**Tethered inspection ROV for 500 m**

**Who and why**
- For contractors who inspect hulls, jetties and offshore structures from small boats.
- Crews of two or three repair it on deck between dives. A lost day costs them more than a dearer part, so this is a premium product.
- 15 vehicles a year.

**Where it works**
- Sea water to 500 m, among steel structures that it will knock against.
- It rises by itself if power fails.

**Size and mass**
- At most 1,300 mm long, 750 wide and 750 high, tools included.
- 70 kg in air, plus 12 kg of payload for tools and trim.

**Movement**
- Moves along and turns about all three axes, and still does so with any one thruster dead.
- Pushes at least 200 N ahead, sideways, up and down.

**Instruments, already chosen**
- One imaging sonar: 102 mm diameter, 206 long, 2.1 kg, 25 W.
- Three cameras: 28 mm diameter, 175 long.
- Four 60 W lamps, clamped on a 54 mm neck.
- One positioning beacon, 48 mm diameter, with a clear view upward.
- The sonar and two forward cameras tilt together, from at least 15° below level to 25° above.

**Gripper**
- Takes objects from 25 to 90 mm across.
- Grips with at least 100 N at the jaw tips.
- Bears the 12 kg payload at its jaws.

**Tether and supply**
- The existing surface unit gives 300 V DC and 3.3 kW.
- The existing tether has four power cores, two small cores and one fibre. It breaks at 6,870 N.
- The vehicle may be hauled out by the tether's end. Its lifting point must outlast the tether.

**Service**
- Any one external lead can be changed on deck with the others left connected.

---

**What the depth and the tether ask**

At 500 m the sea presses with 5 MPa, so every dry space is a pressure vessel and every ordinary foam is crushed. The second hard load is the tether: 6,870 N straight up, which must never pass through foam.

I start with an open frame between two floats. A closed shell would hide the leads that the crew has to change. The frame is 316 tube, 25 x 2 mm: two six-cornered hoops at heights of 80 and 490, four uprights, two side rails and four short posts between the rails and the upper hoop. The tube also gives one standard diameter for accessories. In aluminium of 3 mm wall the 8.0 m of tube would save about 4.7 kg, but its welds lose much of their strength, and steel band clips would wear through its coating. I keep steel and weld it tight, so that the tubes help to lift.

Two 8 mm cross members arch over the electronics and carry a bridge plate with a 12 mm bail. Each takes 3,435 N over a 630 mm span, spread by the bridge's 70 mm width. Above its arch it is 45 mm deep, so 511 N m on 2,700 mm³ gives 190 MPa. That is close to the 205 MPa yield of annealed 316. The upper hoop's sides pass the load on to the uprights. Alone, they would take 1,718 N at 192 mm from each upright: about 198 N m with clamped ends, on 770 mm³, or 257 MPa, which is a permanent bend. So four short posts under the cross members tie the hoop to the side rails. Shared by two tubes, the 257 MPa falls to about 130, for 0.4 kg. The lower aft thrusters' leads leave the hoop aft of the posts and pass inside them. Steel sleeves carry the bail's nuts past the foam.

The floats are closed-cell PVC foam of 350 kg/m³, which bears over 80 bar. Lighter foam would suit the mass target but not the depth. Most lift sits high, and the gripper and four thrusters sit low, so the vehicle rests upright. Steel trim weights go into pockets behind the side plates, mostly aft, against the sonar and gripper. With a closed stern the base float would need 3.9 kg more of them, and the vehicle would come to 86 kg. So a window of 300 x 320 mm goes right through the float, aft of its middle. It takes out 4.7 litres of foam, or 4.7 x (1.025 - 0.35) = 3.2 kg of lift, against the 3.4 kg that the spared steel would weigh in water.

**Staying in control with one thruster dead**

Six thrusters can control six freedoms, but none is spare. I use eight. Four lie level at 30° to the keel, in a diamond, and give surge, sway and yaw. Four lean at 43° in the corners and give heave, roll and pitch, while the lower four cancel their sideways pull. Any three of either set still cover its three freedoms.

Each motor gives 1.7 N m at 3,600 rpm, or 640 W at the shaft. If half of that reaches the water, the 115 mm propeller in its duct gives about (4 x 1,025 x 0.0088 x 320²)^(1/3) = 150 N. Four at 750 W draw 3.0 kW, and lamps, sonar and cameras take 274 W more, before the converter's losses. All eight at full power would need 6 kW, so the control board caps the vehicle's total at 3.3 kW.

A shaft seal would have to hold 50 bar while turning. Instead a magnet coupling drives the propeller through a closed titanium cup, and every thruster seal is static. The coupling carries 2.4 N m, above the 1.7 rated but barely above the drive's peak of 2.3. If it is overloaded it slips and recovers.

The housing is turned from 6061 and anodised, and the motor's driver board sits inside it. One housing serves all eight places, because it has a mount seat on either side of the cable boot. At 120 thrusters a year a propeller mould doesn't pay: the two hands are sintered in PA12, and the ducts are turned from cast nylon tube.

**One dry pod, eighteen leads**

Two small pods would double the end seals and need cables between them, so I use one 6061 tube of 165 mm diameter, lying in a trough under the top float. With a 7.5 mm wall, a tube with no help from its ends buckles at 69,000/(4 x 0.89) x (7.5/78.75)³ = 17 MPa, over three times the load. Where the bore widens for the seals, the hoop stress is 66 MPa.

All leads enter the aft cap, around the tether socket: twelve sockets on a 64 mm radius and six on 32 mm, staggered. Neighbours stand at least 32 mm apart and a plug's sleeve is 21 mm thick, which leaves 11 mm between sleeves in a ring. The stagger opens six wells of 26 mm between the rings, for finger and thumb. The tether socket is longer, so it couples beyond the other plugs. The 300 V sockets fill the lower half and take no 24 V plug.

The cap's floor is 20 mm. As a plain disc it sees 1.24 x 5 x 74²/20² = 85 MPa. The ports may double that, against a yield of 240, so each finished pod gets a pressure test. Inside, the distribution board stands on the cap itself. The other boards, the converter and the multiplexer sit on one tray fixed to the cap, and shoes with gap pads pass its heat to the wall.

**Tools ahead of the bow**

The middle of the bow bar turns, with the sonar and two cameras on it. The lamps stay on the fixed ends. A separate tilt box would take room and knocks, so a 22 mm gearmotor lies inside the bar. The sonar's centre is about 90 mm from the axis, so it needs at most 2.1 x 9.81 x 0.09 = 1.9 N m in air, and the two cameras add about 0.3. At depth the sea presses the drive spindle on its washer with 570 N, which costs perhaps 0.4 more. The motor gives 3.4. A tolerance ring slips at 4 N m, so a knock turns the bar and not the gears. A pin in the far spindle ends the swing at -15° and +44°.

The gripper is an oil-filled cylinder with a rubber sleeve that balances the sea, so the push rod works against no depth pressure. A hydraulic cylinder would need a pump aboard. Here a motor turns an M10 screw: 2π x 1.45 x 0.27/0.0015 = 1.6 kN on the rod. With the jaws shut, the links have their poorest lever and turn this into 16 N m a jaw, or about 120 N at the tips. The screw holds its grip without current.

Twelve kilograms at the jaws is 118 N, 367 mm ahead of the front clamp: 43 N m. The next clamp, 43 mm behind, must hold down 1,000 N. That is 500 N on each M6 insert, or 0.8 MPa on its bond with the foam.

**Making, building and mending**

Fifteen vehicles a year justify no mould or die. Flat pieces are laser-cut, round ones turned, clamps milled from acetal and floats routed from block. Lamps, cameras, sonar, connectors, motors, couplings and bearings are bought.

The frame is welded first, then the floats are screwed to its tabs. The upper thrusters, the pod, the lower thrusters, the gripper and the two bars follow, each built on the bench. Blue polyurethane leads run along uprights and rails under ties. For pod work the bow bar comes off at its band clips; once its leads and straps are off, the pod drops and leaves through the frame's open bow.

**The brief, line by line**

- Depth: met by calculation for pod tube, barrier cup (its 1 mm wall buckles at 105,000/(4 x 0.88) x (1/13.5)³ = 12 MPa, and its 3 mm end sees 1.24 x 5 x 13²/3² = 116 MPa against 275) and the sealed steel tubes (53 MPa in the thinnest, round the tilt motor), and by its grade for the foam; the pod's two ends and the thruster housings are to be pressure-tested.
- Knocks: not shown. The hoops' strength has to be worked out for a speed that the buyer names. The lamps stand about 50 mm beyond the hoops' slanted sides, and the sonar, when tilted fully up, about 35 mm ahead of the bow. The upper thrusters' snouts and the lower aft ducts stand out by less than 10 mm. All of these need guards.
- Size: met, at about 1,182 x 656 x 670 mm.
- Mass: not shown. I estimate about 81 kg with tools and trim, against 82. The dense foam and steel frame are the price of depth and knocks. With a closed stern and without the hoop's posts I count 86 kg. The window saves 3.9 + 4.7 x 0.35 = 5.5 kg of steel and foam, which leaves 86 - 5.5 + 0.4 = 80.9 kg, so near the limit that all pieces must be summed from the model before release, and the first vehicle weighed.
- Rising without power: not shown. About 81 litres displace 83 kg of sea water, but 2 kg of lift is within the error of my estimates. The volume needs the same summing as the mass. To be trimmed in a tank.
- All axes with one thruster dead: met by the layout.
- Push of 200 N: to be tested. I expect 520 N ahead, 410 down and 240 up. Sideways, two of the lower four run astern and may hold the total to 180 N, so the upper four must help, with 20/(4 x 0.73 x 0.64) = 11 N each. The roll that this causes is still to be calculated.
- Instruments: all fitted; the beacon stands on the roof under an open guard.
- Tilt: met. The sonar reaches 17° down and 42° up, the main camera 29° and 30°.
- Gripper range: met. The faces shut to 20 mm, and a 90 mm pipe just fits behind the hooks.
- Grip: to be tested. I expect 120 N with the jaws shut, at a thread friction of 0.12; at 0.15 it would be barely 100 N. If it falls short, the gripper needs a gearmotor of higher ratio, as the bridge limits its current.
- Payload at the jaws: the tube carries it, with 43 N m on 2,900 mm³ at its thinnest, or 15 MPa against 240; the inserts, and the jaws' hold on a smooth load, are to be tested. In mid-water it makes 118 x 0.73 = 86 N m nose-down, so I don't expect the vehicle to lift it and stay level. Nor would 2 kg of spare lift bring both up if power fails. My question to the buyer: may heavy loads hang on a line of their own? If not, the floats must grow by (12 - 2)/(1.025 - 0.35) = 15 litres, and 5 kg more foam breaks the mass limit.
- Lifting point: to be proof-tested. It should outlast the tether: at 6,870 N the cross members see 190 MPa and the upper hoop, with its posts, about 130, against a yield of 205.
- Supply and tether: met for the cores, which all have their contacts. Not shown for the power: the vehicle's total draw is capped at 3.3 kW, and the tether's loss comes on top. I must ask the buyer for its resistance and lower the cap to suit.
- Changing one lead: met for the eight leads of lamps, cameras and sonar, once the ties are cut and their neighbours held aside. Missed for the other ten, which end in sealed penetrators: a thruster is changed together with its lead, and the tilt drive or gripper has to be opened. These ten need a wet-mate socket on the unit in place of the penetrator; its room in the housings has to be worked out.
- Price: not costed.

Three weak spots remain. The lamps and cameras are held on their bars by friction alone, so a hard knock may shift them. The leads to the tilting instruments flex on an estimated 7 to 9 diameters, where 10 would be kinder. The lower aft thrusters' leads turn tightly under their boots. These leads are the first to inspect. All three stay open: the mounts need dowels like the sonar's, and the leads wider bends.

The model below doesn't have the ten sockets, the guards, the dowels or the wider bends yet. I hold back its release for them, for the open sums and for the buyer's answers; the one on heavy loads may change the floats again.

design.py (build123d, millimetres) builds the pieces and their assembly, and ends with product, the parts list, where each made piece names the folder of its shop programs. Its other words: bodies: what moves as one, the first standing still; joins: how the copies of a body hold; joints: a tree, each at 0 in the pose drawn; stops: copies that meet at the end of a range; loops: pins that close a linkage; couples: gears, screws, belts and cables; order: each copy with the way it comes from, and how far; show: about six seconds of the product at work; carries: the load of its use; yearly: how many are made in a year; spec: the ratings, loads, sizes and flows of such a product; drives: what moves each axis; tools: tool points with their payload; balances: it walks, flies, swims or balances; harnesses: wires and cables with their ends, holds and runs, cut to length. Part 1 of 5:

FILE: design.py
"""Eight-thruster inspection ROV for 500 m, with sonar, cameras, lamps and a gripper. Port is +x, the bow -y."""
from collections import defaultdict, namedtuple
from contextlib import contextmanager
from functools import cache
from math import acos, atan2, cos, degrees, hypot, radians, sin, sqrt, tan

from build123d import *


# ---------------------------------------------------------------- sizes
# Frame
TUBE_D, TUBE_WALL = 25, 2
TUBE_R = TUBE_D / 2
HALF_W, TIP_Y, BOW_ANGLE, HOOP_BEND_R, SEAM_Y = 315, 411, 18, 75, 62
CORNER_Y = TIP_Y - HALF_W * tan(radians(BOW_ANGLE))
LOW_HOOP_Z, HIGH_HOOP_Z, RAIL_Z, UPRIGHT_Y = 80, 490, 390, 240
COPE_LAND, DRAIN_D = 5, 4  # the frame is welded tight and lifts; the bow bar floods and drains through its holes
TAB_W, TAB_L, TAB_T, TAB_HOLE, TAB_Y, TAB_X = 28, 40, 5, 26, 248, 120
BEAM_T, BEAM_Y, BEAM_FOOT_Z, BEAM_TOP_Z, BEAM_ARCH_R = 8, 48, 482, 590, 87
BEAM_WINDOWS = ((125, 521, 42), (185, 509, 26))  # x, z, diameter
BRIDGE_W, BRIDGE_T, BRIDGE_TOP_Z = 70, 8, 571
HEIGHT = 670
BAIL_D, BAIL_R, BAIL_FOOT_Z, BAIL_TOP_Z, BAIL_THREAD = 12, 24, 546, 654, 68
BAIL_SLEEVE_D, BAIL_SLEEVE_WALL = 16, 1.5  # the bail's nuts tighten on these, past the foam

# Floats
TOP_Z, TOP_T, TOP_EDGE_R, TOP_CHAMFER = 498, 105, 10, 13
ROOF_Z = TOP_Z + TOP_T
WELL_R, WELL_U, FLOW_R, INTAKE_U = 76, 190, 64, 152  # u runs level from a thruster's snout toward its duct
TROUGH_Y, TROUGH_R, TROUGH_STEPS = (-378, 378), 24, ((74, 24), (57, 54))  # half width and depth
SLOT_W, SLOT_STEPS = 20, ((294, 53), (165, 94))  # half length and depth
DRAIN_W, DRAIN_DEPTH, DRAIN_H, DRAIN_Y = 11, 4, 34, 57
COVER_D, COVER_T, COVER_Y, COVER_SCREW_R, COVER_WELL_D, COVER_WELL_DEPTH = 100, 3, 338, 40, 60.5, 40
SKID_T, SKID_W, SKID_L, SKID_X, SKID_PITCH = 10, 34, 570, 288, 240
RIM_Z, DECK_Z, DECK_INSET = 65.5, 85, 15
BELLY_Z, KEEL_Z, KEEL_HALF, RUNNER_X, BELLY_R, BASE_EDGE_R = 26, 18, 24, 262, 12, 5
STEM_Y, BUMPER_W, BUMPER_H, BUMPER_SCREW_Z = 405, 26, 47, 48
DECK_WELL, DECK_WELL_DEPTH = (170, 115, 60), 35  # half width, half length, corner
DECK_POCKET, DECK_POCKET_AT, DECK_POCKET_DEPTH = (64, 104), (230, 48), 22
DECK_CORNER_R, DECK_CUP_D, DECK_CUPS = 12, 50, ((238, -75),)
WINDOW_HALF, WINDOW_Y = 150, (10, 330)  # goes right through the base float, in place of steel trim at the stern
DECK_PLUGS = ((35, -138), (120, -210), (172, -312), (172, 300))
PLATE_L, PLATE_H, PLATE_T, PLATE_SCREW = 205, 46, 5, 88
TOP_PLATE_Y, TOP_PLATE_Z, BASE_PLATE_Y, BASE_PLATE_Z = 145, 546, 123, 42
TRIM_D, TRIM_L, TRIM_PITCH, TRIM_POCKETS, TRIM_Y = 35, 40, 40, 4, (-70, 130)
INSERTS = {5: (10, 14), 6: (12, 16)}  # thread: outside diameter and length

# A seal bore is wider at its mouth: the O-ring passes the screw holes free, and a ramp behind them squeezes it
SEAL_RAMP = 2.5

# Thruster; lengths run from the tip of the snout
SNOUT_R, SNOUT_BORE_R, SNOUT_L, SNOUT_SLOT = 15, 10, 18, (11, 13)
NOSE_R, NOSE_L, NOSE_RING_T, NOSE_SCREW_R, NOSE_SEAT, NOSE_FLOOR = 28, 50, 3, 24, 40, 30
BODY_R, BODY_STEP, BODY_END = 29, 88, 200
BODY_START = NOSE_L + NOSE_RING_T
DRIVER_BORE_R, WEB, MOTOR_BORE_R, STATOR = 20, (100, 114), 24, (122, 174)
DRIVER_D, DRIVER_SCREW_R, DRIVER_SPACER, PAD_T, PHASE_HOLE_R, PHASE_HOLE_D = 39.4, 16.7, (4, 4), 1, 15.5, 6
SHAFT_R, JOURNAL_R, SHAFT_FLAT = 6, 5, 4
BEARING_W, FRONT_BEARING, REAR_BEARING = 6, 108, 210  # 6900
BEARING_R, LOOSE_BEARING_R = 21.99 / 2, 22.02 / 2  # the front seat is M7; the rear one, G7, lets its ring slide
WAVE_R, WAVE_T, WAVE_H, WAVE_ROOM = (8.5, 10.8), 0.25, 1.9, 1.5  # preloads the two bearings
TAIL_R, TAIL_SPIGOT, TAIL_SCREW, TAIL_END = 23, 180, 194, 245
MOTOR_MOUTH_R, MOTOR_MOUTH, CUP_MOUTH_R, CUP_MOUTH = 24.75, 190.5, 17, 235
CUP_R, CUP_START, CAN_R, CAN_END, STEM_R, STEM_FLAT, CLIP_AT = 16, 224, 14, 290, 4, 3.4, 304.6
COUPLING, MAGNET_R = (252, 286), 19
BUSH_R, BUSH_L, BUSH_FLANGE_R, BUSH_FLANGE_T, BUSH_SEAT, BUSH_TIGHT = 6, 4, 10, 1.5, 293.2, 0.09
HUB_BUSH_L, THRUST_RING_T, WATER_GROOVE = 5, 1.5, (1.5, 0.6)
HUB_R, HUB, BLADES, BLADE_AT, PROP_R, PROP_PITCH = 22.5, (246, 301.4), 7, 264, 57.5, 90
BLADE_ROWS = ((20, 17, 4), (32, 24, 3.4), (44, 30, 2.8), (52, 31, 2.4), (59, 24, 2))  # radius, chord, thickness
COLLAR_END, STEM_END = HUB[0] + HUB_BUSH_L, CLIP_AT + 2.7
DUCT, DUCT_INLET_R, DUCT_OUTLET_R, DUCT_BORE_R, STRUT_AT, STRUT_R, STRUT_D, STRUT_L, STRUT_THREAD = (232, 292), 67, 61.5, 59, 239, 66, 6, 51.5, 10
STRUT_SLOT = (1.5, 2)
BOOT_AT, BOOT_ANGLE, BOOT_SEAT_R, BOOT_L, PORT_ANGLE, PORT_SEAT_R = 72, 45, 26, 70, -65, 26
SEAT, SEAT_R, MOUNT_T, MOUNT_BACK_R, BAND_AT = (104, 190), 27.5, 6, 36, (110, 184)
NOSE_SCREW_ANGLES, TAIL_SCREW_ANGLES, STRUT_ANGLES = (105, 225, 345), (45, 165, 285), (30, 150, 270)
POST_X, POST_Y, POST_AT, LOWER_Z, LOWER_ANGLE = 197, 218, 147, 196, 30
POST_W, TENON_W, FOOT_D, FOOT_T, FOOT_SCREW = 40, 20, 60, 6, 19
SNOUT_X, SNOUT_Y, SNOUT_Z, UPPER_RISE, UPPER_ANGLE = 279, 331, 390, 43, 40
HANGER_BEND_R, HANGER_V, HANGER_WEB, HANGER_END, HANGER_SCREWS = 10, (78, 110), 120, 192, (145, 178)

# Pod; lengths run aft from the dome's seam
POD_Y, POD_Z, POD_R, POD_BORE_R, POD_L, DOME_H = -355, 458, 82.5, 75, 500, 20
POD_SEAT_R, POD_CUP_R, DOME_SPIGOT, CAP_SPIGOT, CAP_L, CAP_FLOOR = 76, 65, 80, 30, 71, 20  # H8/f7 spigots
POD_MOUTH_R, DOME_MOUTH, CAP_MOUTH, DOME_SEALS, CAP_SEALS = 77, 55.5, 489, (63, 72), (475.5, 482.5)
CAP_END = POD_L + CAP_L
RECESS_R, RECESS_W, RECESS_LIP = 74, 8, 1  # the outer ports open into this round groove at the foot of the cap's cup
DOME_SCREWS = ((90, 9), (90, 30), (90, 51), (240, 30), (300, 30))  # angle (90 is down) and length
CAP_SCREWS = tuple((a, POD_L - 7) for a in (60, 120, 240, 300))
VENT_DROP, ANODE_AT, ANODE_SEAT_R = 15, (513, 537), 81.5
# The staggered rings leave room for a socket wrench round each hexagon, and six wells for finger and thumb between the sleeves
SOCKET_RINGS, SOCKET_THREAD, TETHER_THREAD = ((64, 12), (32, 6)), (11.11, 1.27), (15.88, 1.411)  # 7/16-20 and 5/8-18 UNF
SOCKET_L, PLUG_L, TETHER_SOCKET_L, TAIL_HOLE_D, TETHER_HOLE_D = 24, 46, 85, 6.5, 14  # the tether couples beyond the other plugs
DEPTH_PORT, VALVE_PORT = 6, 13
SIDE_PORTS, SIDE_PORT_AT, SIDE_SEAT_R, SIDE_SEAT_D = {DEPTH_PORT: 180, VALVE_PORT: 0}, 535, 81, 28  # these two stand in the cup's wall, at these angles
SIDE_WALL = SIDE_SEAT_R - POD_CUP_R
STRAP_W, STRAP_T, STRAP_Y, STRAP_SCREW_X, STRAP_END_X = 18, 2, (-288, 85), 94, 104
LINER_T, LINER_SQUEEZE, LINER_ARC = 3, 0.5, 72  # rubber between pod and saddles
SADDLE_R = POD_R + LINER_T - LINER_SQUEEZE
BOARD_T, STANDOFF_H, LONG_STANDOFF_H = 1.6, 8, 20
HUB_BOARD_D, HUB_SCREW_R, HUB_SCREW_ANGLES = 127, 41, (0, 90, 180, 270)
HUB_WAY_RINGS = ((53, 14), (28.5, 7))  # the distribution board's holes for the wire tails
TRAY_T, TRAY_L, TRAY_HALF, TRAY_FLANGE_R, TRAY_SCREW_R, TRAY_SCREW_ANGLES = 3, 420, 64.5, 74, 69, (30, 90, 150)
TOOL_BOARD, TOOL_BOARD_Y, CONTROL_BOARD, CONTROL_BOARD_Y = (90, 80), -85, (90, 90), -205
CONVERTER, CONVERTER_Y, MUX, MUX_Y, COMPASS, COMPASS_Y = (61, 117, 13), -115, (90, 96, 18), -302, (46, 40, 20), -358
CONVERTER_PORTS, MUX_PORTS = {"in": (12, 12, 6), "out": (-12, 16, 6)}, {"video": (-22, 14.4, 4.8), "fibre": (0, 7, 10), "serial": (24, 7, 4.8)}  # x, width, height
BRAKE_BOARD, BRAKE_BOARD_Y = (82, 80), -124
RESISTOR, RESISTOR_AT, RESISTOR_SCREWS, RESISTOR_FOOT_T, RESISTOR_TAG = (27, 28, 15), (26, -196), ((9, 10), (-9, -10)), 2, 22
TRAY_TIES, TRAY_WAYS = ((-54, -75), (-54, -140), (-50, -108), (-50, -190)), ((-22, -20), (54, -215), (-54, -235))  # pairs of tie holes and wire ways
GROMMET_BORE, GROMMET_HOLE, GROMMET_D, GROMMET_LIP = 11, 14, 16, 1.2
SHOE_X, SHOE_H, SHOE_T, SHOE_SCREW_X, SHOE_SCREW_PITCH = 55, 42, 20, 60, 10
SHOE_R, SHOE_PAD_T, SHOE_PAD_ARC = 73.4, 2, (2, 35)  # the pads take up the tolerance of the tube's bore
SHOE_ROWS = ((-94, -1), (-124, -1), (-160, -1), (-295, -1), (-330, 1))  # y, and over or under the tray
TIE_SADDLE, TIE_SADDLE_X, TIE_SADDLE_Y = (32, 14, 14), 135, (0, 101, 280)

# Bars and instruments
BAR_Y, BOW_BAR_Z, STERN_BAR_Z, BAR_END_X, BAR_WALL = 270, 331, 336, 303, 1.5
BRACKET_T, BRACKET_W, BRACKET_LUG, BRACKET_FOOT, BRACKET_BANDS, BRACKET_HOLES = 3, 12, (-35, 13), (-48, 25), (-42, 19), (0, -22)
PORT_SEAM_X, STARBOARD_SEAM_X = 120, -177  # the middle of the bow bar turns between these
TILT_BORE_R, TILT_BUSH_L, TILT_FLANGE, TILT_WEB, TILT_HOUSING_L, TILT_MOTOR_L = 11.25, 29, 2, (34, 37), 155, 88
TILT_SCREW, TILT_CAP_SPIGOT, TILT_PORT, TILT_PORT_SEAT_R, TILT_MOTOR_SCREW_R, DOWEL_R = 5, 16, 164, 9.3, 8.5, 8.5
TILT_MOUTH_R, SPINDLE_MOUTH_R, TILT_MOUTH, TILT_RAMP = 11.6, 6.4, 8, 1.5
SPINDLE_R, SPINDLE_PLUG, SPINDLE_END, SPINDLE_BOLT, SPINDLE_SEALS, TILT_SEAL = 6, -32, 31, -24, (13, 19), 18
DRIVE_FLATS, DRIVE_SLOT_DEPTH = 4, 6  # tongue of both gearmotors
TILT_RANGE, STOP_PIN, STOP_PIN_AT, STOP_NOTCH = (-15, 44), (4, 20), 26.5, 5  # the idle spindle's pin ends the swing in its bush's notches
CLUTCH_R, CLUTCH, TILT_WASHER_T = 10, (-30, -14), 1  # lets a knock turn the bar without turning the gearmotor
TILT_WALL, SPINDLE_SEAT_D, SPINDLE_SEAT_L = 2, 22, 31  # the tilt tube's reamed ends
GLAND_THREAD, GLAND_POST, GLAND_L = (10, 1), 6, 24  # M10x1 penetrators for the 7 mm leads
TEE_T, TEE_W, TEE_BAND, TEE_STEM, TEE_STEM_BAND = 6, 16, 22, 32, 25
BAND_W, BAND_T, BAND_PINCH = 9, 0.7, 0.1
LAMP_X, LAMP_AHEAD, LAMP_R, LAMP_NECK_R, LAMP_L, BOW_LAMP_DIP, STERN_LAMP_DIP = 212, 121, 39, 27, 119, 6, 12
CAMERA_R, CAMERA_L = 14, 175
SIDE_CAMERA, MAIN_CAMERA, STERN_CAMERA = (-145, 85, 8), (-76, 126, 14), (90, 85, 16)  # x, length ahead of the bar, dip
SONAR_R, SONAR_L, SONAR_HEAD, SONAR, SONAR_SOCKET = 51, 206, 95, (17, 141, 2), (24, -20)
CLAMP_W, CLAMP_SCREW, CLAMP_HALF, SADDLE_BAND, SADDLE_TOE, SONAR_DROP, CAMERA_DROP = 25, 26, 31.5, 41, 4, 83, 37
SONAR_SUNK, CAMERA_SUNK = 1.2, 3
SONAR_SCREW_AT, SONAR_SCREW_SEAT_R, LAMP_SCREW_AT, LAMP_SCREW_ANGLES = 86, 46.5, 72, (210, 330)
KEY_D, SONAR_KEY_SUNK = 6, 12  # dowels that key the sonar to its bar and the gripper's nut to its barrel
BEACON_Y, BEACON_R, BEACON_FOOT_R, BEACON_SUNK, BEACON_H = 195, 24, 27, 36, 55
GUARD_D, GUARD_R, GUARD_RING_D, GUARD_RING_T, GUARD_SCREW_R = 5, 45.5, 114, 3, 47

# Gripper; lengths run forward from its tail
GRIP_Y, GRIP_Z, GRIP_R, GRIP_BORE_R = -120, 130, 21.2, 17.5  # 1 1/4 inch pipe
GRIP_CAP_L, GRIP_COLLAR, GRIP_SPIGOT, GRIP_SCREW = 8, (270, 274), 24, 6
GRIP_MOUTH_R, GRIP_MOUTH, GRIP_RAMP = 18.75, 10.5, 3.5
OIL_WAY, BLEED_AT, BLEED_SEAT_R, GRIP_GLAND, GRIP_ANODE = (3, 1.5), 410, 20, (4, 210), (-13, 483)
GRIP_MOTOR_L, GRIP_MOTOR_SCREW_R, GRIP_WEB_T, THRUST_R, THRUST_W = 105, 8.5, 4, 13, 12  # bearing 3000
LEAD_D, LEAD_PITCH, LEAD_TAIL, LEAD_END = 10, 1.5, 255, 342
NUT_R, NUT_L, NUT_HOME, NUT_BORE_END, KEY_AT, ROD_R = 11, 50, 308, 380, 338, 6
SLEEVE, SLEEVE_T = (292, 372), 3
WAIST_R, WAISTS, FILL_PORT = 17, ((318, 26), (352, 14)), (11.5, 30)  # the sleeve sinks into these as the oil shrinks or the rod runs out
FLANGE_R, FLANGE, FLANGE_BOLT_R, FLANGE_BOLTS = 30, (430, 438, 446), 25.5, 8
HEAD_SPIGOT_R, HEAD_SPIGOT, HEAD_NECK_R, YOKE, YOKE_T, YOKE_GAP = 13, 420, 17, (478, 488, 512), 34, 24
PIVOT_X, PIVOT_AT, PIN_D, PIVOT_WASHER_T = 17, 502, 6, 1
JAW_T, FINGER_T, FINGER_STEP, JAW_PIN, JAW_OPEN, JAW_WIDE = 23.6, 18, 80, (15, 68), 14, 23
JAW_L, JAW_HOOK, JAW_FACE = 140, 128, -7  # the square hooks open 102; shut, the toothed faces stand 20 apart
TOOTH_PITCH, TOOTH_H, TOOTH_ROWS, FIRST_TOOTH = 4.5, 2, 15, 56
JAW_POINTS = ((-9, -9, 8.9), (9, -9, 8.9), (9, 4, 15), (20, 28, 30), (25, 70, 30), (17, 102, 40), (-4, JAW_L, 4), (-PIVOT_X, JAW_L, 1),
              (-PIVOT_X, JAW_HOOK, 1), (JAW_FACE, JAW_HOOK, 5.2), (JAW_FACE, 50, 3), (5, 36, 8), (5, 16, 8), (-9, 5, 8.9))
LINK_L, LINK_W, LINK_T, CROSS_PIN_X, CROSS_R = 51, 13, 3, 9, 7
CRADLE_Y, CRADLE_T, CRADLE_HALF, CRADLE_SCREW_X, CRADLE_TOP, CRADLE_SEAT = (-365, -322, -168), 20, 45, 34, 38, 18

# Worm-drive bands: the radius they close on, half width and back of the strip that they hold to it, angle of the lock
BANDS = {"Thruster band": (BODY_R, MOUNT_T / 2, MOUNT_BACK_R, 55), "Tee band": (TUBE_R, TEE_W / 2, TUBE_R + TEE_T, 180),
         "Lamp band": (LAMP_NECK_R, TEE_W / 2, LAMP_NECK_R + TEE_T, 90), "Camera band": (CAMERA_R, TEE_W / 2, CAMERA_R + TEE_T, 180),
         "Camera saddle band": (CAMERA_R, CLAMP_W / 2, CAMERA_R + SADDLE_TOE, 130), "Sonar band": (SONAR_R, CLAMP_W / 2, SONAR_R + SADDLE_TOE, 48),
         "Bracket band": (TUBE_R, BRACKET_W / 2, TUBE_R + BRACKET_T, 180), "Sleeve band": (GRIP_R + SLEEVE_T, 0, 0, -10)}

# ---------------------------------------------------------------- holes and sketch helpers
X, Y, Z = Vector(1, 0, 0), Vector(0, 1, 0), Vector(0, 0, 1)
SIDES = (1, -1)
QUARTERS = ((1, -1), (-1, -1), (1, 1), (-1, 1))
PITCH = {2: 0.4, 2.5: 0.45, 3: 0.5, 4: 0.7, 5: 0.8, 6: 1, 8: 1.25, 10: 1.5, 12: 1.75}
Bore = namedtuple("Bore", "at along d depth sink flat ream tap pitch thread", defaults=(0, False, False, 0, 0, 0))


def tapped(at, along, size, thread, pitch=None, through=False):
    pitch = pitch or PITCH[size]
    return Bore(at, along, round(size - pitch + 0.001, 2 if size < 3 else 1), thread + (0 if through else 2 * pitch), tap=size, pitch=pitch, thread=thread)


def polar(r, angle, z=0):
    return Vector(r * cos(radians(angle)), r * sin(radians(angle)), z)


def radial(r, angle, z):
    """Mouth and direction of a hole that points at the z axis."""
    return polar(r, angle, z), polar(-1, angle)


def facing(at, way):
    return Plane(Vector(at), z_dir=Vector(way)).location


def point(place, *local):
    return (place * Pos(*local)).position


def heading(place, local=Z):
    return point(place, *local) - place.position


def outline(*points, plane=Plane.XY):
    """A closed sketch; a third number rounds that corner."""
    with BuildSketch(plane) as sketch:
        Polygon(*[p[:2] for p in points], align=None)
        for p in (p for p in points if len(p) == 3):
            fillet(sketch.vertices().sort_by_distance((p[0], p[1], 0))[0], p[2])
    return sketch.sketch


def half_section(*points):
    return outline(*points, plane=Plane.XZ)


def groove(r, floor, middle, width):
    """The four corners of a groove in a profile that runs toward +z."""
    return (r, middle - width / 2), (floor, middle - width / 2), (floor, middle + width / 2), (r, middle + width / 2)


@cache
def hole_room(d, depth, sink, flat, tap, thread):
    mouth = (tap or d) / 2
    top = [(sink / 2, -0.2), (sink / 2, 0), (mouth, sink / 2 - mouth)] if sink else [(mouth, -0.2)]
    step = [(mouth, thread), (d / 2, thread)] if tap else []
    foot = [(d / 2, depth)] if depth > thread else []
    with BuildPart() as room:
        revolve(half_section((0, -0.2), *top, *step, *foot, (0, depth + (0 if flat else 0.3 * d))), Axis.Z)
    return room.part


def holes(bores):
    return [facing(h.at, h.along) * hole_room(h.d, h.depth, h.sink, h.flat, h.tap, h.thread) for h in bores]


def threads(bores):
    return [thread(False, h.tap, h.at, Vector(h.at) + Vector(h.along) * h.thread, h.pitch) for h in bores if h.tap]


def thread(male, d, start, end, pitch=None):
    start, end = ((0, 0, v) if isinstance(v, (int, float)) else v for v in (start, end))
    return {"male": male, "d": d, "pitch": pitch or PITCH[d], "from": list(start), "to": list(end)}


def hoop_plan(inset=0):
    with BuildSketch() as plan:
        add(outline(*[(*p, HOOP_BEND_R) for p in ((0, -TIP_Y), (HALF_W, -CORNER_Y), (HALF_W, CORNER_Y), (0, TIP_Y), (-HALF_W, CORNER_Y), (-HALF_W, -CORNER_Y))]))
        if inset:
            offset(amount=-inset)
    return plan.sketch


# ---------------------------------------------------------------- stations
def upper_station(sx, sy):
    """Level frame at an upper thruster's snout, with y toward its duct."""
    u = Vector(-sx * sin(radians(UPPER_ANGLE)), -sy * cos(radians(UPPER_ANGLE)), 0)
    return Plane((sx * SNOUT_X, sy * SNOUT_Y, SNOUT_Z), x_dir=u.cross(Z), z_dir=Z).location


def lower_station(sx, sy):
    """Level frame on the deck under a post, with y toward the duct."""
    return Pos(sx * POST_X, sy * POST_Y, DECK_Z) * Rot(0, 0, sx * sy * LOWER_ANGLE)


def on_side(sx, y, z):
    """Frame on a float's side: z outward, y up."""
    return Plane((sx * HALF_W, y, z), x_dir=Y * sx, z_dir=X * sx).location


def jaw_pin(angle):
    """A jaw's link pin, from the gripper's axis and the line of the pivots."""
    a = radians(angle)
    return PIVOT_X + JAW_PIN[0] * cos(a) + JAW_PIN[1] * sin(a), JAW_PIN[1] * cos(a) - JAW_PIN[0] * sin(a)


def cross_head_at(angle):
    x, z = jaw_pin(angle)
    return PIVOT_AT + z - sqrt(LINK_L ** 2 - (x - CROSS_PIN_X) ** 2)


JET_U = (TOP_Z - SNOUT_Z) / tan(radians(UPPER_RISE))
POD = Pos(0, POD_Y, POD_Z) * Rot(-90, 0, 0)
TRAY = Pos(0, POD_Y + POD_L - CAP_SPIGOT, POD_Z - TRAY_T / 2)
GRIPPER = Pos(0, GRIP_Y, GRIP_Z) * Rot(90, 0, 0)
BOW_BAR, STERN_BAR = Pos(0, -BAR_Y, BOW_BAR_Z), Pos(0, BAR_Y, STERN_BAR_Z) * Rot(0, 0, 180)
ROD_L = round(cross_head_at(0) - CROSS_R - NUT_HOME - NUT_L)
TAB_BUTT = sqrt(TUBE_R ** 2 - (TOP_Z - TAB_T - HIGH_HOOP_Z) ** 2)
TOP_PLATES = [on_side(sx, sy * TOP_PLATE_Y, TOP_PLATE_Z) for sx, sy in QUARTERS]
BASE_PLATES = [on_side(sx, sy * BASE_PLATE_Y, BASE_PLATE_Z) for sx, sy in QUARTERS]
BASE_TABS = [on_side(sx, y, LOW_HOOP_Z - TUBE_R) for sx in SIDES for y in (-TAB_Y, 0, TAB_Y)]
TOP_TABS = [Pos(x, y, TOP_Z) * Rot(0, 0, a) * Pos(0, TAB_BUTT) * Rot(180, 0, 0) for x, y, a in
            [(sx * HALF_W, 0, sx * 90) for sx in SIDES] +
            [(sx * TAB_X, sy * (TIP_Y - TAB_X * tan(radians(BOW_ANGLE))), 90 + sy * 90 - sx * sy * BOW_ANGLE) for sx, sy in QUARTERS]]
BUMPERS = [Plane((0, sy * STEM_Y, BUMPER_SCREW_Z), x_dir=X * -sy, z_dir=Y * sy).location for sy in SIDES]
SKIDS = [Pos(sx * SKID_X, 0, SKID_T) * Rot(180, 0, 0) for sx in SIDES]
COVERS = [Pos(0, sy * COVER_Y, ROOF_Z) * Rot(0, 0, -sy * 90) for sy in SIDES]
GUARD = Pos(0, BEACON_Y, ROOF_Z)
HUB_WAYS = [polar(r, -90 - 360 / n * k) for r, n in HUB_WAY_RINGS for k in range(n)][1:]  # by port number, in the board's own axes
FACE_PORTS = [k for k in range(len(HUB_WAYS)) if k not in SIDE_PORTS]
SOCKETS = dict(zip(FACE_PORTS, [polar(r, 90 + 360 / n * (k + 0.5)) for r, n in SOCKET_RINGS for k in range(n)]))


def corners(size, y=0, inset=5):
    return [(sx * (size[0] / 2 - inset), y + sy * (size[1] / 2 - inset)) for sx, sy in QUARTERS]


# Screw seats on the floats, z outward
TOP_PLATE_SEATS, BASE_PLATE_SEATS = ([p * Pos(s * PLATE_SCREW, 0) for p in plates for s in SIDES] for plates in (TOP_PLATES, BASE_PLATES))
TOP_TRIM_SEATS, BASE_TRIM_SEATS = ([p * Pos((k - (TRIM_POCKETS - 1) / 2) * TRIM_PITCH, 0) for p in plates for k in range(TRIM_POCKETS)] for plates in (TOP_PLATES, BASE_PLATES))
TOP_TAB_SEATS, BASE_TAB_SEATS = ([p * Pos(0, -TAB_HOLE) for p in tabs] for tabs in (TOP_TABS, BASE_TABS))
COVER_SEATS = [p * Pos(polar(COVER_SCREW_R, a)) for p in COVERS for a in (0, 120, 240)]
GUARD_SEATS = [GUARD * Pos(polar(GUARD_SCREW_R, a)) for a in (0, 90, 180, 270)]
HANGER_SEATS = [upper_station(sx, sy) * Pos(-sx * sy * sum(HANGER_V) / 2, u, TOP_Z - SNOUT_Z) * Rot(180, 0, 0) for sx, sy in QUARTERS for u in HANGER_SCREWS]
STRAP_SEATS = [facing((sx * STRAP_SCREW_X, y, TOP_Z), -Z) for y in STRAP_Y for sx in SIDES]
SADDLE_SEATS = [facing((0, y, TOP_Z + TROUGH_STEPS[1][1]), -Z) for y in STRAP_Y]
TIE_SADDLE_SEATS = [Pos(sx * TIE_SADDLE_X, y, TOP_Z) * Rot(180, 0, 0) for sx in SIDES for y in TIE_SADDLE_Y]
SKID_SEATS = [p * Pos(0, k * SKID_PITCH) for p in SKIDS for k in (-1, 0, 1)]
PLUG_SEATS = [Pos(sx * x, y, DECK_Z) for x, y in DECK_PLUGS for sx in SIDES]
POST_SEATS = [lower_station(*q) * Pos(s * FOOT_SCREW, 0) for q in QUARTERS for s in SIDES]
CRADLE_SEATS = [Pos(sx * CRADLE_SCREW_X, y, DECK_Z) for y in CRADLE_Y for sx in SIDES]
TOP_INSERTS = {5: TOP_PLATE_SEATS + TOP_TAB_SEATS + COVER_SEATS + GUARD_SEATS + SADDLE_SEATS + TIE_SADDLE_SEATS, 6: HANGER_SEATS + STRAP_SEATS}
BASE_INSERTS = {5: BASE_PLATE_SEATS + BASE_TAB_SEATS + BUMPERS + SKID_SEATS + PLUG_SEATS, 6: POST_SEATS + CRADLE_SEATS}


def float_holes(inserts, trim, floor):
    sized = [(p, *INSERTS[m]) for m in inserts for p in inserts[m]] + [(p, TRIM_D + 0.5, TRIM_L) for p in trim]
    return [Bore(p.position - Z * floor, -heading(p), d, depth) for p, d, depth in sized]


TOP_FLOAT_HOLES = float_holes(TOP_INSERTS, TOP_TRIM_SEATS, TOP_Z) + [Bore((0, s * BAIL_R, TOP_T), -Z, BAIL_SLEEVE_D + 1, ROOF_Z - BRIDGE_TOP_Z + 1) for s in SIDES]
BASE_FLOAT_HOLES = float_holes(BASE_INSERTS, BASE_TRIM_SEATS, 0)
TRIM_HOLES = [tapped((0, 0, 0), -Z, 6, 12)]  # for a screw that pulls the weight out of its pocket
TAB_HOLES = [Bore((0, -TAB_HOLE, TAB_T), -Z, 5.5, TAB_T + 1, 11.2)]
PLATE_HOLES = [Bore((s * PLATE_SCREW, 0, PLATE_T), -Z, 5.5, PLATE_T + 1, 11.2) for s in SIDES]
SKID_HOLES = [Bore((0, k * SKID_PITCH, SKID_T), -Z, 5.5, SKID_T + 1, 13.2) for k in (-1, 0, 1)]
BUMPER_HOLES = [Bore((0, 0, SKID_T), -Z, 5.5, SKID_T + 1, 11.2)]
NOSE_HOLES = [h for a in NOSE_SCREW_ANGLES for h in (Bore(polar(NOSE_SCREW_R + 2, a, SNOUT_L), Z, 10.4, NOSE_SEAT - SNOUT_L, flat=True),
                                                     Bore(polar(NOSE_SCREW_R, a, NOSE_SEAT), Z, 3.4, NOSE_L - NOSE_SEAT + 1))]
HOUSING_SIDE_HOLES = [Bore(*radial(NOSE_R, BOOT_ANGLE, BOOT_AT), 19, NOSE_R - BOOT_SEAT_R, flat=True), tapped(*radial(BOOT_SEAT_R, BOOT_ANGLE, BOOT_AT), 10, 7, 1, True),
                      Bore(*radial(NOSE_R, PORT_ANGLE, BOOT_AT), 13, NOSE_R - PORT_SEAT_R, flat=True), tapped(*radial(PORT_SEAT_R, PORT_ANGLE, BOOT_AT), 6, 7, through=True),
                      *[Bore(*radial(BODY_R, a, TAIL_SCREW), 3.2, 6, 7.2) for a in TAIL_SCREW_ANGLES]]
HOUSING_END_HOLES = [*[tapped(polar(NOSE_SCREW_R, a, BODY_START), Z, 3, 8.5) for a in NOSE_SCREW_ANGLES],
                     *[tapped(polar(DRIVER_SCREW_R, BOOT_ANGLE + s * 90, WEB[0]), Z, 2.5, 7.5) for s in SIDES],
                     Bore(polar(PHASE_HOLE_R, BOOT_ANGLE, WEB[0]), Z, PHASE_HOLE_D, WEB[1] - WEB[0] + 1)]
TAIL_HOLES = [*[tapped(*radial(MOTOR_MOUTH_R, a, TAIL_SCREW), 3, 7.2) for a in TAIL_SCREW_ANGLES],
              *[tapped(*radial(TAIL_R, a, STRUT_AT), STRUT_D, 6.5, through=True) for a in STRUT_ANGLES]]
HUB_HOLES = [Bore(Z * HUB[1], -Z, 2 * BUSH_R, HUB[1] - BUSH_SEAT + 1, ream=True)]
DUCT_HOLES = [Bore(*radial(DUCT_INLET_R, a, STRUT_AT), STRUT_D + 0.1, 9) for a in STRUT_ANGLES]
POD_TUBE_HOLES = [Bore(*radial(POD_R, a, z), 4.5, 8) for a, z in DOME_SCREWS + CAP_SCREWS]
DOME_HOLES = [*[tapped(*radial(POD_MOUTH_R, a, z), 4, 7.7) for a, z in DOME_SCREWS], tapped((0, VENT_DROP, -DOME_H), Z, 5, 10)._replace(depth=DOME_H + 3),
              *[Bore(polar(r, a, -DOME_H), Z, 2.5, 2) for r, a in ((0, 0), (8, 0), (8, 180), (8, 270))]]
CAP_PORTS = [tapped(p + Z * CAP_END, -Z, SOCKET_THREAD[0], CAP_FLOOR, SOCKET_THREAD[1], True) for p in SOCKETS.values()] + [tapped(Z * CAP_END, -Z, TETHER_THREAD[0], CAP_FLOOR, TETHER_THREAD[1], True)]
CAP_INNER_HOLES = [*[tapped(polar(HUB_SCREW_R, a, CAP_END - CAP_FLOOR), Z, 3, 7) for a in HUB_SCREW_ANGLES],
                   *[tapped(polar(TRAY_SCREW_R, a, POD_L - CAP_SPIGOT), Z, 3, 8) for a in TRAY_SCREW_ANGLES]]
CAP_SIDE_HOLES = [*[tapped(*radial(POD_MOUTH_R, a, z), 4, 7.7) for a, z in CAP_SCREWS],
                  *[h for z in ANODE_AT for h in (Bore(*radial(POD_R, 90, z), 23, POD_R - ANODE_SEAT_R, flat=True), tapped(*radial(ANODE_SEAT_R, 90, z), 6, 10))],
                  *[h for a in SIDE_PORTS.values() for h in (Bore(*radial(POD_R, a, SIDE_PORT_AT), SIDE_SEAT_D, POD_R - SIDE_SEAT_R, flat=True),
                                                             tapped(*radial(SIDE_SEAT_R, a, SIDE_PORT_AT), SOCKET_THREAD[0], SIDE_WALL, SOCKET_THREAD[1], True))]]
TRAY_POSTS = corners(TOOL_BOARD, TOOL_BOARD_Y) + corners(CONTROL_BOARD, CONTROL_BOARD_Y)
COMPASS_SCREWS = [(s * (COMPASS[0] / 2 - 4), COMPASS_Y) for s in SIDES]
BRAKE_POSTS = corners(BRAKE_BOARD, BRAKE_BOARD_Y)
RESISTOR_SEATS = [(RESISTOR_AT[0] - x, RESISTOR_AT[1] + y) for x, y in RESISTOR_SCREWS]
TRAY_HOLES = [tapped((x, y, TRAY_T), -Z, 3, TRAY_T, through=True)
              for x, y in TRAY_POSTS + BRAKE_POSTS + corners(CONVERTER, CONVERTER_Y) + corners(MUX, MUX_Y) + COMPASS_SCREWS + RESISTOR_SEATS]
TRAY_HOLES += [*[Bore((x + 5 * s, y, TRAY_T), -Z, 4, TRAY_T + 1) for x, y in TRAY_TIES for s in SIDES], *[Bore((*p, TRAY_T), -Z, GROMMET_HOLE, TRAY_T + 1) for p in TRAY_WAYS]]
SHOE_SCREWS = [(sx * SHOE_SCREW_X, y + sy * SHOE_SCREW_PITCH / 2, side) for y, side in SHOE_ROWS for sx, sy in QUARTERS]
TRAY_HOLES += [Bore((x, y, TRAY_T), -Z, 3.4, TRAY_T + 1) for x, y, _ in SHOE_SCREWS]
SHOE_HOLES = [tapped((SHOE_SCREW_X, TRAY_T / 2, (SHOE_T + s * SHOE_SCREW_PITCH) / 2), Y, 3, 8.5) for s in SIDES]
TRAY_FLANGE_HOLES = [Bore((TRAY_SCREW_R * cos(radians(a)), 0, TRAY_T / 2 - TRAY_SCREW_R * sin(radians(a))), -Y, 3.4, TRAY_T + 1) for a in TRAY_SCREW_ANGLES]
POD_SADDLE_HOLES = [Bore((0, SADDLE_R - 1, CRADLE_T / 2), Y, 5.5, 14, 15.2)]
BUSH_SCREW_HOLES = [Bore(*radial(TUBE_R, a, TILT_SCREW), 3.2, 2) for a in (90, 270)]
TILT_HOUSING_HOLES = [*BUSH_SCREW_HOLES, *[Bore(*radial(TUBE_R, a, TILT_HOUSING_L - TILT_SCREW), 3.2, 2) for a in (0, 180)],
                      *[Bore(polar(TILT_MOTOR_SCREW_R, a, TILT_WEB[0]), Z, 2.4, 4) for a in (0, 120, 240)]]
TILT_BUSH_HOLES = [tapped(*radial(TILT_MOUTH_R, a, TILT_SCREW), 3, 5.5, through=True) for a in (90, 270)]
TILT_CAP_END, STUB_L = BAR_END_X - PORT_SEAM_X, BAR_END_X + STARBOARD_SEAM_X
TILT_CAP_HOLES = [*[tapped(*radial(TILT_MOUTH_R, a, TILT_HOUSING_L - TILT_SCREW), 3, 5.2) for a in (0, 180)],
                  Bore(Z * (TILT_HOUSING_L - TILT_CAP_SPIGOT), Z, 5, TILT_PORT - TILT_HOUSING_L + TILT_CAP_SPIGOT + 2),
                  Bore(*radial(TUBE_R, 90, TILT_PORT), 16.5, TUBE_R - TILT_PORT_SEAT_R, flat=True),
                  tapped(*radial(TILT_PORT_SEAT_R, 90, TILT_PORT), GLAND_THREAD[0], GLAND_POST + 2, GLAND_THREAD[1]),
                  tapped(Z * TILT_CAP_END, -Z, 6, 9), Bore((DOWEL_R, 0, TILT_CAP_END), -Z, 3, 7, ream=True)]
STUB_HOLES = [*BUSH_SCREW_HOLES, tapped(Z * STUB_L, -Z, 6, 9), Bore((DOWEL_R, 0, STUB_L), -Z, 3, 7, ream=True),
              Bore(*radial(TUBE_R, 0, STUB_L - 24), DRAIN_D, TUBE_D + 1)]
SPINDLE_HOLES = [Bore((0, SPINDLE_SEAT_D / 2, SPINDLE_BOLT), -Y, 4.1, TUBE_D), Bore(*radial(SPINDLE_R, 0, STOP_PIN_AT), STOP_PIN[0], 2 * SPINDLE_R + 1, ream=True)]
TILT_TUBE = (STARBOARD_SEAM_X + TILT_FLANGE + 0.5, PORT_SEAM_X - TILT_FLANGE - 0.5)
SPINDLE_SEATS = [Bore((x, 0, 0), way, SPINDLE_SEAT_D, SPINDLE_SEAT_L, SPINDLE_SEAT_D + 1, ream=True) for x, way in zip(TILT_TUBE, (X, -X))]
TILT_TUBE_HOLES = [Bore((STARBOARD_SEAM_X - SPINDLE_BOLT, TUBE_R, 0), -Y, 4.1, TUBE_D + 1)]
TILT_DRAINS = [Bore((x, 0, -TUBE_R), Z, DRAIN_D, TUBE_D + 1) for x in (PORT_SEAM_X + SPINDLE_PLUG - 5, STARBOARD_SEAM_X - SPINDLE_PLUG + 40)]
BAR_PLUG_HOLES = [tapped((0, 0, 0), -Z, 6, 9)]
SONAR_UP = heading(Rot(SONAR[2], 0, 0))
TILT_KEY_HOLES = [Bore(X * SONAR[0] - SONAR_UP * TUBE_R, SONAR_UP, KEY_D + 0.1, 3)]
SONAR_KEY_HOLES = [Bore((0, 1 - TUBE_R, CLAMP_W / 2), -Y, KEY_D, SONAR_KEY_SUNK + 2, ream=True)]
CLAMP_CAP_HOLES = [Bore((s * CLAMP_SCREW, 6, CLAMP_W / 2), -Y, 5.5, 7) for s in SIDES]
SADDLE_HOLES = [tapped((s * CLAMP_SCREW, -1, CLAMP_W / 2), -Y, 5, 14.5) for s in SIDES]
GRIP_SCREW_ANGLES, GRIP_SCREW_THREAD = (90, 210, 330), 4.6  # blind, since they lie outside the seals
GRIP_TUBE_HOLES = [Bore(*radial(GRIP_R, a, z), 3.2, 5, 7.2) for z in (GRIP_CAP_L + GRIP_SCREW, GRIP_COLLAR[0] - GRIP_SCREW) for a in GRIP_SCREW_ANGLES]
GRIP_CAP_HOLES = [*[tapped(*radial(GRIP_MOUTH_R, a, GRIP_CAP_L + GRIP_SCREW), 3, GRIP_SCREW_THREAD) for a in GRIP_SCREW_ANGLES],
                  *[tapped(polar(*at), Z, size, 10, pitch)._replace(depth=GRIP_CAP_L + GRIP_SPIGOT + 1) for at, size, pitch in ((GRIP_GLAND, *GLAND_THREAD), (FILL_PORT, 5, None))]]
BULKHEAD_HOLES = [*[tapped(*radial(GRIP_MOUTH_R, a, z), 3, GRIP_SCREW_THREAD) for z in (GRIP_COLLAR[0] - GRIP_SCREW, GRIP_COLLAR[1] + GRIP_SCREW) for a in GRIP_SCREW_ANGLES],
                  *[Bore(polar(GRIP_MOTOR_SCREW_R, a, GRIP_COLLAR[0] - GRIP_SPIGOT), Z, 2.7, GRIP_WEB_T + 1) for a in (30, 150, 270)],
                  *[Bore(polar(GRIP_MOTOR_SCREW_R, a, GRIP_COLLAR[0] - GRIP_SPIGOT + OIL_WAY[1]), Z, 2.5, GRIP_WEB_T) for a in (0, 180)]]
BARREL_HOLES = [*[Bore(*radial(GRIP_R, a, GRIP_COLLAR[1] + GRIP_SCREW), 3.2, 5, 7.2) for a in GRIP_SCREW_ANGLES],
                Bore(*radial(GRIP_R, 90, KEY_AT), KEY_D, 12, ream=True), *[Bore(*radial(WAIST_R, 270, z), 4, 8) for z, _ in WAISTS],
                Bore(*radial(GRIP_R, 270, BLEED_AT), 13, GRIP_R - BLEED_SEAT_R, flat=True), tapped(*radial(BLEED_SEAT_R, 270, BLEED_AT), 6, 7.5, through=True),
                *[Bore(polar(FLANGE_BOLT_R, 360 / FLANGE_BOLTS * (k + 0.5), FLANGE[1]), -Z, 4.5, 9) for k in range(FLANGE_BOLTS)]]
HEAD_FLANGE_HOLES = [Bore(polar(FLANGE_BOLT_R, 360 / FLANGE_BOLTS * (k + 0.5), FLANGE[1]), Z, 4.5, 9) for k in range(FLANGE_BOLTS)]
HEAD_PIVOT_HOLES = [Bore((s * PIVOT_X, YOKE_T / 2, PIVOT_AT), -Y, PIN_D, YOKE_T + 1, ream=True) for s in SIDES]
HEAD_ANODE_HOLES = [tapped((GRIP_ANODE[0], -YOKE_T / 2, GRIP_ANODE[1]), Y, 6, 10)]
JAW_HOLES = [Bore((*p, JAW_T / 2), -Z, PIN_D, JAW_T + 1, ream=True) for p in ((0, 0), JAW_PIN)]
CROSS_PIN_HOLES = [Bore((s * CROSS_PIN_X, 0, JAW_T / 2), -Z, PIN_D, JAW_T + 1, ream=True) for s in SIDES]
CROSS_ROD_HOLES = [tapped((0, -CROSS_R, 0), Y, 8, 2 * CROSS_R, through=True)]
LINK_HOLES = [Bore((x, 0, LINK_T), -Z, PIN_D, LINK_T + 1, ream=True) for x in (0, LINK_L)]
CRADLE_HOLES = [Bore((s * CRADLE_SCREW_X, -0.5, CRADLE_T / 2), -Y, 6.6, GRIP_Z - DECK_Z + 1) for s in SIDES]
CRADLE_CAP_HOLES = [h for s in SIDES for h in (Bore((s * CRADLE_SCREW_X, CRADLE_TOP, CRADLE_T / 2), -Y, 13, CRADLE_TOP - CRADLE_SEAT, flat=True),
                                               Bore((s * CRADLE_SCREW_X, CRADLE_SEAT, CRADLE_T / 2), -Y, 6.6, CRADLE_SEAT + 1))]


# ---------------------------------------------------------------- frame
@cache
def make_hoop_half():
    with BuildPart() as hoop:
        with BuildLine() as path:
            FilletPolyline((HALF_W, -SEAM_Y), (HALF_W, -CORNER_Y), (0, -TIP_Y), (-HALF_W, -CORNER_Y), (-HALF_W, SEAM_Y), radius=HOOP_BEND_R)
        with BuildSketch(Plane((HALF_W, -SEAM_Y, 0), z_dir=-Y)):
            Circle(TUBE_R)
            Circle(TUBE_R - TUBE_WALL, mode=Mode.SUBTRACT)
        sweep(path=path.line)
    return hoop.part


def coped_tube(span):
    with BuildPart() as tube:
        Cylinder(TUBE_R, span - 2 * COPE_LAND)
        Hole(TUBE_R - TUBE_WALL)
        with Locations(*[(0, 0, s * span / 2) for s in SIDES]):
            Cylinder(TUBE_R, 2 * TUBE_D, rotation=(90, 0, 0), mode=Mode.SUBTRACT)
    return tube.part


@cache
def make_upright():
    return coped_tube(HIGH_HOOP_Z - LOW_HOOP_Z)

@cache
def make_side_rail():
    return coped_tube(2 * UPRIGHT_Y)


@cache
def make_hoop_post():
    """Ties the upper hoop to a side rail; its inner side ends under the cross member's foot"""
    span = HIGH_HOOP_Z - RAIL_Z
    with BuildPart() as post:
        add(coped_tube(span))
        with Locations((-TUBE_R, 0, BEAM_FOOT_Z - HIGH_HOOP_Z + span / 2)):
            Box(TUBE_R, 2 * TUBE_D, TUBE_D, align=(Align.CENTER, Align.CENTER, Align.MIN), mode=Mode.SUBTRACT)
    return post.part


@cache
def make_float_tab():
    with BuildPart() as tab:
        extrude(outline((-TAB_W / 2, 0), (-TAB_W / 2, -TAB_L, 13), (TAB_W / 2, -TAB_L, 13), (TAB_W / 2, 0)), TAB_T)
        add(holes(TAB_HOLES), mode=Mode.SUBTRACT)
    return tab.part


@cache
def make_cross_member():
    """Arches over the pod inside the top float and takes the tether's 700 kgf to the upper hoop"""
    end = HALF_W - 8
    with BuildPart() as beam:
        with BuildSketch():
            add(outline((-end, BEAM_FOOT_Z), (end, BEAM_FOOT_Z), (end, TOP_Z - 1), (end - 20, TOP_Z - 1, 10), (50, BEAM_TOP_Z, 40),
                        (-50, BEAM_TOP_Z, 40), (20 - end, TOP_Z - 1, 10), (-end, TOP_Z - 1)))
            with Locations((0, POD_Z)):
                Circle(BEAM_ARCH_R, mode=Mode.SUBTRACT)
            with Locations(*[(s * HALF_W, HIGH_HOOP_Z) for s in SIDES]):
                Circle(TUBE_R, mode=Mode.SUBTRACT)
            for x, z, d in BEAM_WINDOWS:
                with Locations((x, z), (-x, z)):
                    Circle(d / 2, mode=Mode.SUBTRACT)
        extrude(amount=BEAM_T)
    return beam.part


@cache
def make_bridge():
    with BuildPart() as bridge:
        with BuildSketch():
            Rectangle(BRIDGE_W, 2 * BEAM_Y - BEAM_T)
            with GridLocations(0, 2 * BAIL_R, 1, 2):
                Circle(BAIL_D / 2 + 0.5, mode=Mode.SUBTRACT)
        extrude(amount=BRIDGE_T)
    return bridge.part


def arch(rod_d, r, height):
    leg = height - r - rod_d / 2
    with BuildPart() as rod:
        with BuildLine(Plane.YZ) as path:
            Line((r, 0), (r, leg))
            ThreePointArc((r, leg), (0, leg + r), (-r, leg))
            Line((-r, leg), (-r, 0))
        with BuildSketch():
            with Locations((0, r)):
                Circle(rod_d / 2)
        sweep(path=path.line)
        chamfer(rod.edges().group_by(Axis.Z)[0], 0.5)
    return rod.part


@cache
def make_lifting_bail():
    return arch(BAIL_D, BAIL_R, BAIL_TOP_Z - BAIL_FOOT_Z)


@cache
def make_bail_sleeve():
    with BuildPart() as sleeve:
        Cylinder(BAIL_SLEEVE_D / 2, ROOF_Z - BRIDGE_TOP_Z, align=(Align.CENTER, Align.CENTER, Align.MAX))
        Hole(BAIL_SLEEVE_D / 2 - BAIL_SLEEVE_WALL)
    return sleeve.part


@cache
def make_outer_guard_arch():
    return arch(GUARD_D, GUARD_R, HEIGHT - ROOF_Z)


@cache
def make_inner_guard_arch():
    return arch(GUARD_D, GUARD_R, HEIGHT - ROOF_Z - GUARD_D)


@cache
def make_guard_ring():
    with BuildPart() as ring:
        with BuildSketch():
            Circle(GUARD_RING_D / 2)
            Circle(BEACON_R + 0.3, mode=Mode.SUBTRACT)
            with PolarLocations(GUARD_SCREW_R, 4):
                Circle(2.75, mode=Mode.SUBTRACT)
            with PolarLocations(GUARD_R, 4, 45):
                Circle(GUARD_D / 2 + 0.1, mode=Mode.SUBTRACT)
        extrude(amount=GUARD_RING_T)
    return ring.part


# ---------------------------------------------------------------- floats
def flow_axis(sx, sy, u):
    """Axis of a slanted water way that crosses the top float's underside at u."""
    return Pos(0, 0, -SNOUT_Z) * upper_station(sx, sy) * Pos(0, u) * Rot(UPPER_RISE - 90, 0, 0)


@cache
def make_top_float():
    """Rigid closed-cell PVC foam of 350 kg/m3, which bears over 80 bar, under a polyurethane skin; the shop's grade is foam"""
    rise = radians(UPPER_RISE)
    with BuildPart() as foam:
        extrude(hoop_plan(), TOP_T)
        fillet(foam.edges().group_by(Axis.Z)[-1], TOP_EDGE_R)
        chamfer(foam.edges().group_by(Axis.Z)[0], TOP_CHAMFER)
        for q in QUARTERS:
            with Locations(Pos(0, 0, -SNOUT_Z) * upper_station(*q) * Pos(0, WELL_U)):
                Cylinder(WELL_R, 3 * TOP_T, mode=Mode.SUBTRACT)
            for u, end in ((JET_U, Align.MIN), (INTAKE_U, Align.MAX)):
                with Locations(flow_axis(*q, u) * Pos(0, 0, (WELL_U - u) / cos(rise))):
                    Cylinder(FLOW_R, 150, align=(Align.CENTER, Align.CENTER, end), mode=Mode.SUBTRACT)
        for half, depth in TROUGH_STEPS:
            with BuildSketch():
                with Locations((0, sum(TROUGH_Y) / 2)):
                    RectangleRounded(2 * half, TROUGH_Y[1] - TROUGH_Y[0], TROUGH_R)
            extrude(amount=depth, mode=Mode.SUBTRACT)
        for half, depth in SLOT_STEPS:
            with BuildSketch():
                with GridLocations(0, 2 * BEAM_Y, 1, 2):
                    SlotOverall(2 * half, SLOT_W)
            extrude(amount=depth, mode=Mode.SUBTRACT)
        with BuildSketch():
            Rectangle(BRIDGE_W + 6, 2 * BEAM_Y)
        extrude(amount=BRIDGE_TOP_Z - TOP_Z, mode=Mode.SUBTRACT)
        with BuildSketch():
            with GridLocations(2 * (HALF_W - DRAIN_DEPTH) + DRAIN_W, 2 * DRAIN_Y, 2, 2):
                Circle(DRAIN_W / 2)
        extrude(amount=DRAIN_H, mode=Mode.SUBTRACT)
        with Locations(*[(0, s * COVER_Y, TOP_T) for s in SIDES]):
            Hole(COVER_WELL_D / 2, COVER_WELL_DEPTH)
        with Locations((0, BEACON_Y, TOP_T)):
            Hole(BEACON_FOOT_R + 0.25, BEACON_SUNK)
        add(holes(TOP_FLOAT_HOLES), mode=Mode.SUBTRACT)
    return foam.part


def belly_points():
    """The base float's underside from the keel to port: keel, belly, side runner."""
    return [(KEEL_HALF, KEEL_Z, 8), (KEEL_HALF + BELLY_Z - KEEL_Z + 4, BELLY_Z, BELLY_R), (RUNNER_X - BELLY_Z + SKID_T - 4, BELLY_Z, BELLY_R), (RUNNER_X, SKID_T, 8)]


def deck_well():
    w, l, c = DECK_WELL
    return outline(*[(s * x, s * y, DECK_CORNER_R) for s in SIDES for x, y in ((w, c - l), (w, l - c), (w - c, l), (c - w, l))])


@cache
def base_hull():
    port = [*belly_points(), (HALF_W + 10, SKID_T), (HALF_W + 10, RIM_Z)]
    with BuildPart() as foam:
        extrude(hoop_plan(), RIM_Z)
        extrude(half_section(*port, *[(-p[0], *p[1:]) for p in port[::-1]]), TIP_Y + 10, both=True, mode=Mode.INTERSECT)
        walls = [f for f in foam.faces() if abs(f.normal_at().Z) < 1e-3]
        fillet([e for f in walls for e in f.edges() if e.bounding_box().max.Z < BELLY_Z + 1], BASE_EDGE_R)
    return foam.part


@cache
def make_base_float():
    """The same rigid foam as the top float"""
    deck = Plane.XY.offset(DECK_Z)
    with BuildPart() as foam:
        add(base_hull())
        extrude(Pos(0, 0, RIM_Z) * hoop_plan(DECK_INSET), DECK_Z - RIM_Z)
        with Locations(*[(0, s * (STEM_Y + 10)) for s in SIDES]):
            Box(100, 20, 2 * DECK_Z, mode=Mode.SUBTRACT)
        extrude(deck * deck_well(), -DECK_WELL_DEPTH, mode=Mode.SUBTRACT)
        with BuildSketch(deck):
            with Locations(*[(s * DECK_POCKET_AT[0], DECK_POCKET_AT[1]) for s in SIDES]):
                RectangleRounded(*DECK_POCKET, DECK_CORNER_R)
            with Locations(*[(s * x, y) for x, y in DECK_CUPS for s in SIDES]):
                Circle(DECK_CUP_D / 2)
        extrude(amount=-DECK_POCKET_DEPTH, mode=Mode.SUBTRACT)
        with BuildSketch():
            with Locations((0, sum(WINDOW_Y) / 2)):
                RectangleRounded(2 * WINDOW_HALF, WINDOW_Y[1] - WINDOW_Y[0], DECK_CORNER_R)
        extrude(amount=DECK_Z + 1, mode=Mode.SUBTRACT)
        add(holes(BASE_FLOAT_HOLES), mode=Mode.SUBTRACT)
    return foam.part


@cache
def make_side_plate():
    with BuildPart() as plate:
        with BuildSketch():
            RectangleRounded(PLATE_L, PLATE_H, 4)
        extrude(amount=PLATE_T)
        add(holes(PLATE_HOLES), mode=Mode.SUBTRACT)
    return plate.part


@cache
def make_top_cover():
    with BuildPart() as cover:
        with BuildSketch():
            Circle(COVER_D / 2)
            with PolarLocations(COVER_SCREW_R, 3):
                Circle(2.75, mode=Mode.SUBTRACT)
        extrude(amount=COVER_T)
    return cover.part


@cache
def make_skid():
    with BuildPart() as skid:
        with BuildSketch():
            RectangleRounded(SKID_W, SKID_L, 5)
        extrude(amount=SKID_T)
        add(holes(SKID_HOLES), mode=Mode.SUBTRACT)
    return skid.part


@cache
def make_bumper():
    with BuildPart() as bumper:
        with BuildSketch():
            with Locations((0, KEEL_Z - 2 + BUMPER_H / 2 - BUMPER_SCREW_Z)):
                RectangleRounded(BUMPER_W, BUMPER_H, 2)
        extrude(amount=SKID_T)
        add(holes(BUMPER_HOLES), mode=Mode.SUBTRACT)
    return bumper.part


def trim_weight(d, length):
    with BuildPart() as weight:
        Cylinder(d / 2, length, align=(Align.CENTER, Align.CENTER, Align.MAX))
        add(holes(TRIM_HOLES), mode=Mode.SUBTRACT)
    return weight.part


@cache
def make_trim_weight():
    return trim_weight(TRIM_D, TRIM_L)


# ---------------------------------------------------------------- thruster
@cache
def make_thruster_nose():
    spigot = DRIVER_BORE_R - 0.03
    with BuildPart() as nose:
        revolve(half_section((SNOUT_BORE_R, 0), (SNOUT_R - 1, 0), (SNOUT_R, 1), (SNOUT_R, SNOUT_L), (SNOUT_R + 1, SNOUT_L), (NOSE_R, 27, 24), (NOSE_R, NOSE_L),
                             (spigot, NOSE_L), *groove(spigot, DRIVER_BORE_R - 1.5, BODY_START + 5, 2.7), (spigot, 62), (spigot - 0.6, 63),
                             (15, 63), (15, NOSE_FLOOR), (4, NOSE_FLOOR), (4, SNOUT_L), (SNOUT_BORE_R, SNOUT_L)), Axis.Z)
        Box(SNOUT_SLOT[0], 3 * SNOUT_R, 2 * SNOUT_SLOT[1], rotation=(0, 0, BOOT_ANGLE), mode=Mode.SUBTRACT)
        add(holes(NOSE_HOLES), mode=Mode.SUBTRACT)
    return nose.part


@cache
def make_nose_ring():
    with BuildPart() as ring:
        with BuildSketch():
            Circle(NOSE_R + 0.3)
            Circle(DRIVER_BORE_R + 0.15, mode=Mode.SUBTRACT)
            with Locations(*[polar(NOSE_SCREW_R, a) for a in NOSE_SCREW_ANGLES]):
                Circle(1.7, mode=Mode.SUBTRACT)
        extrude(amount=NOSE_RING_T)
    return ring.part
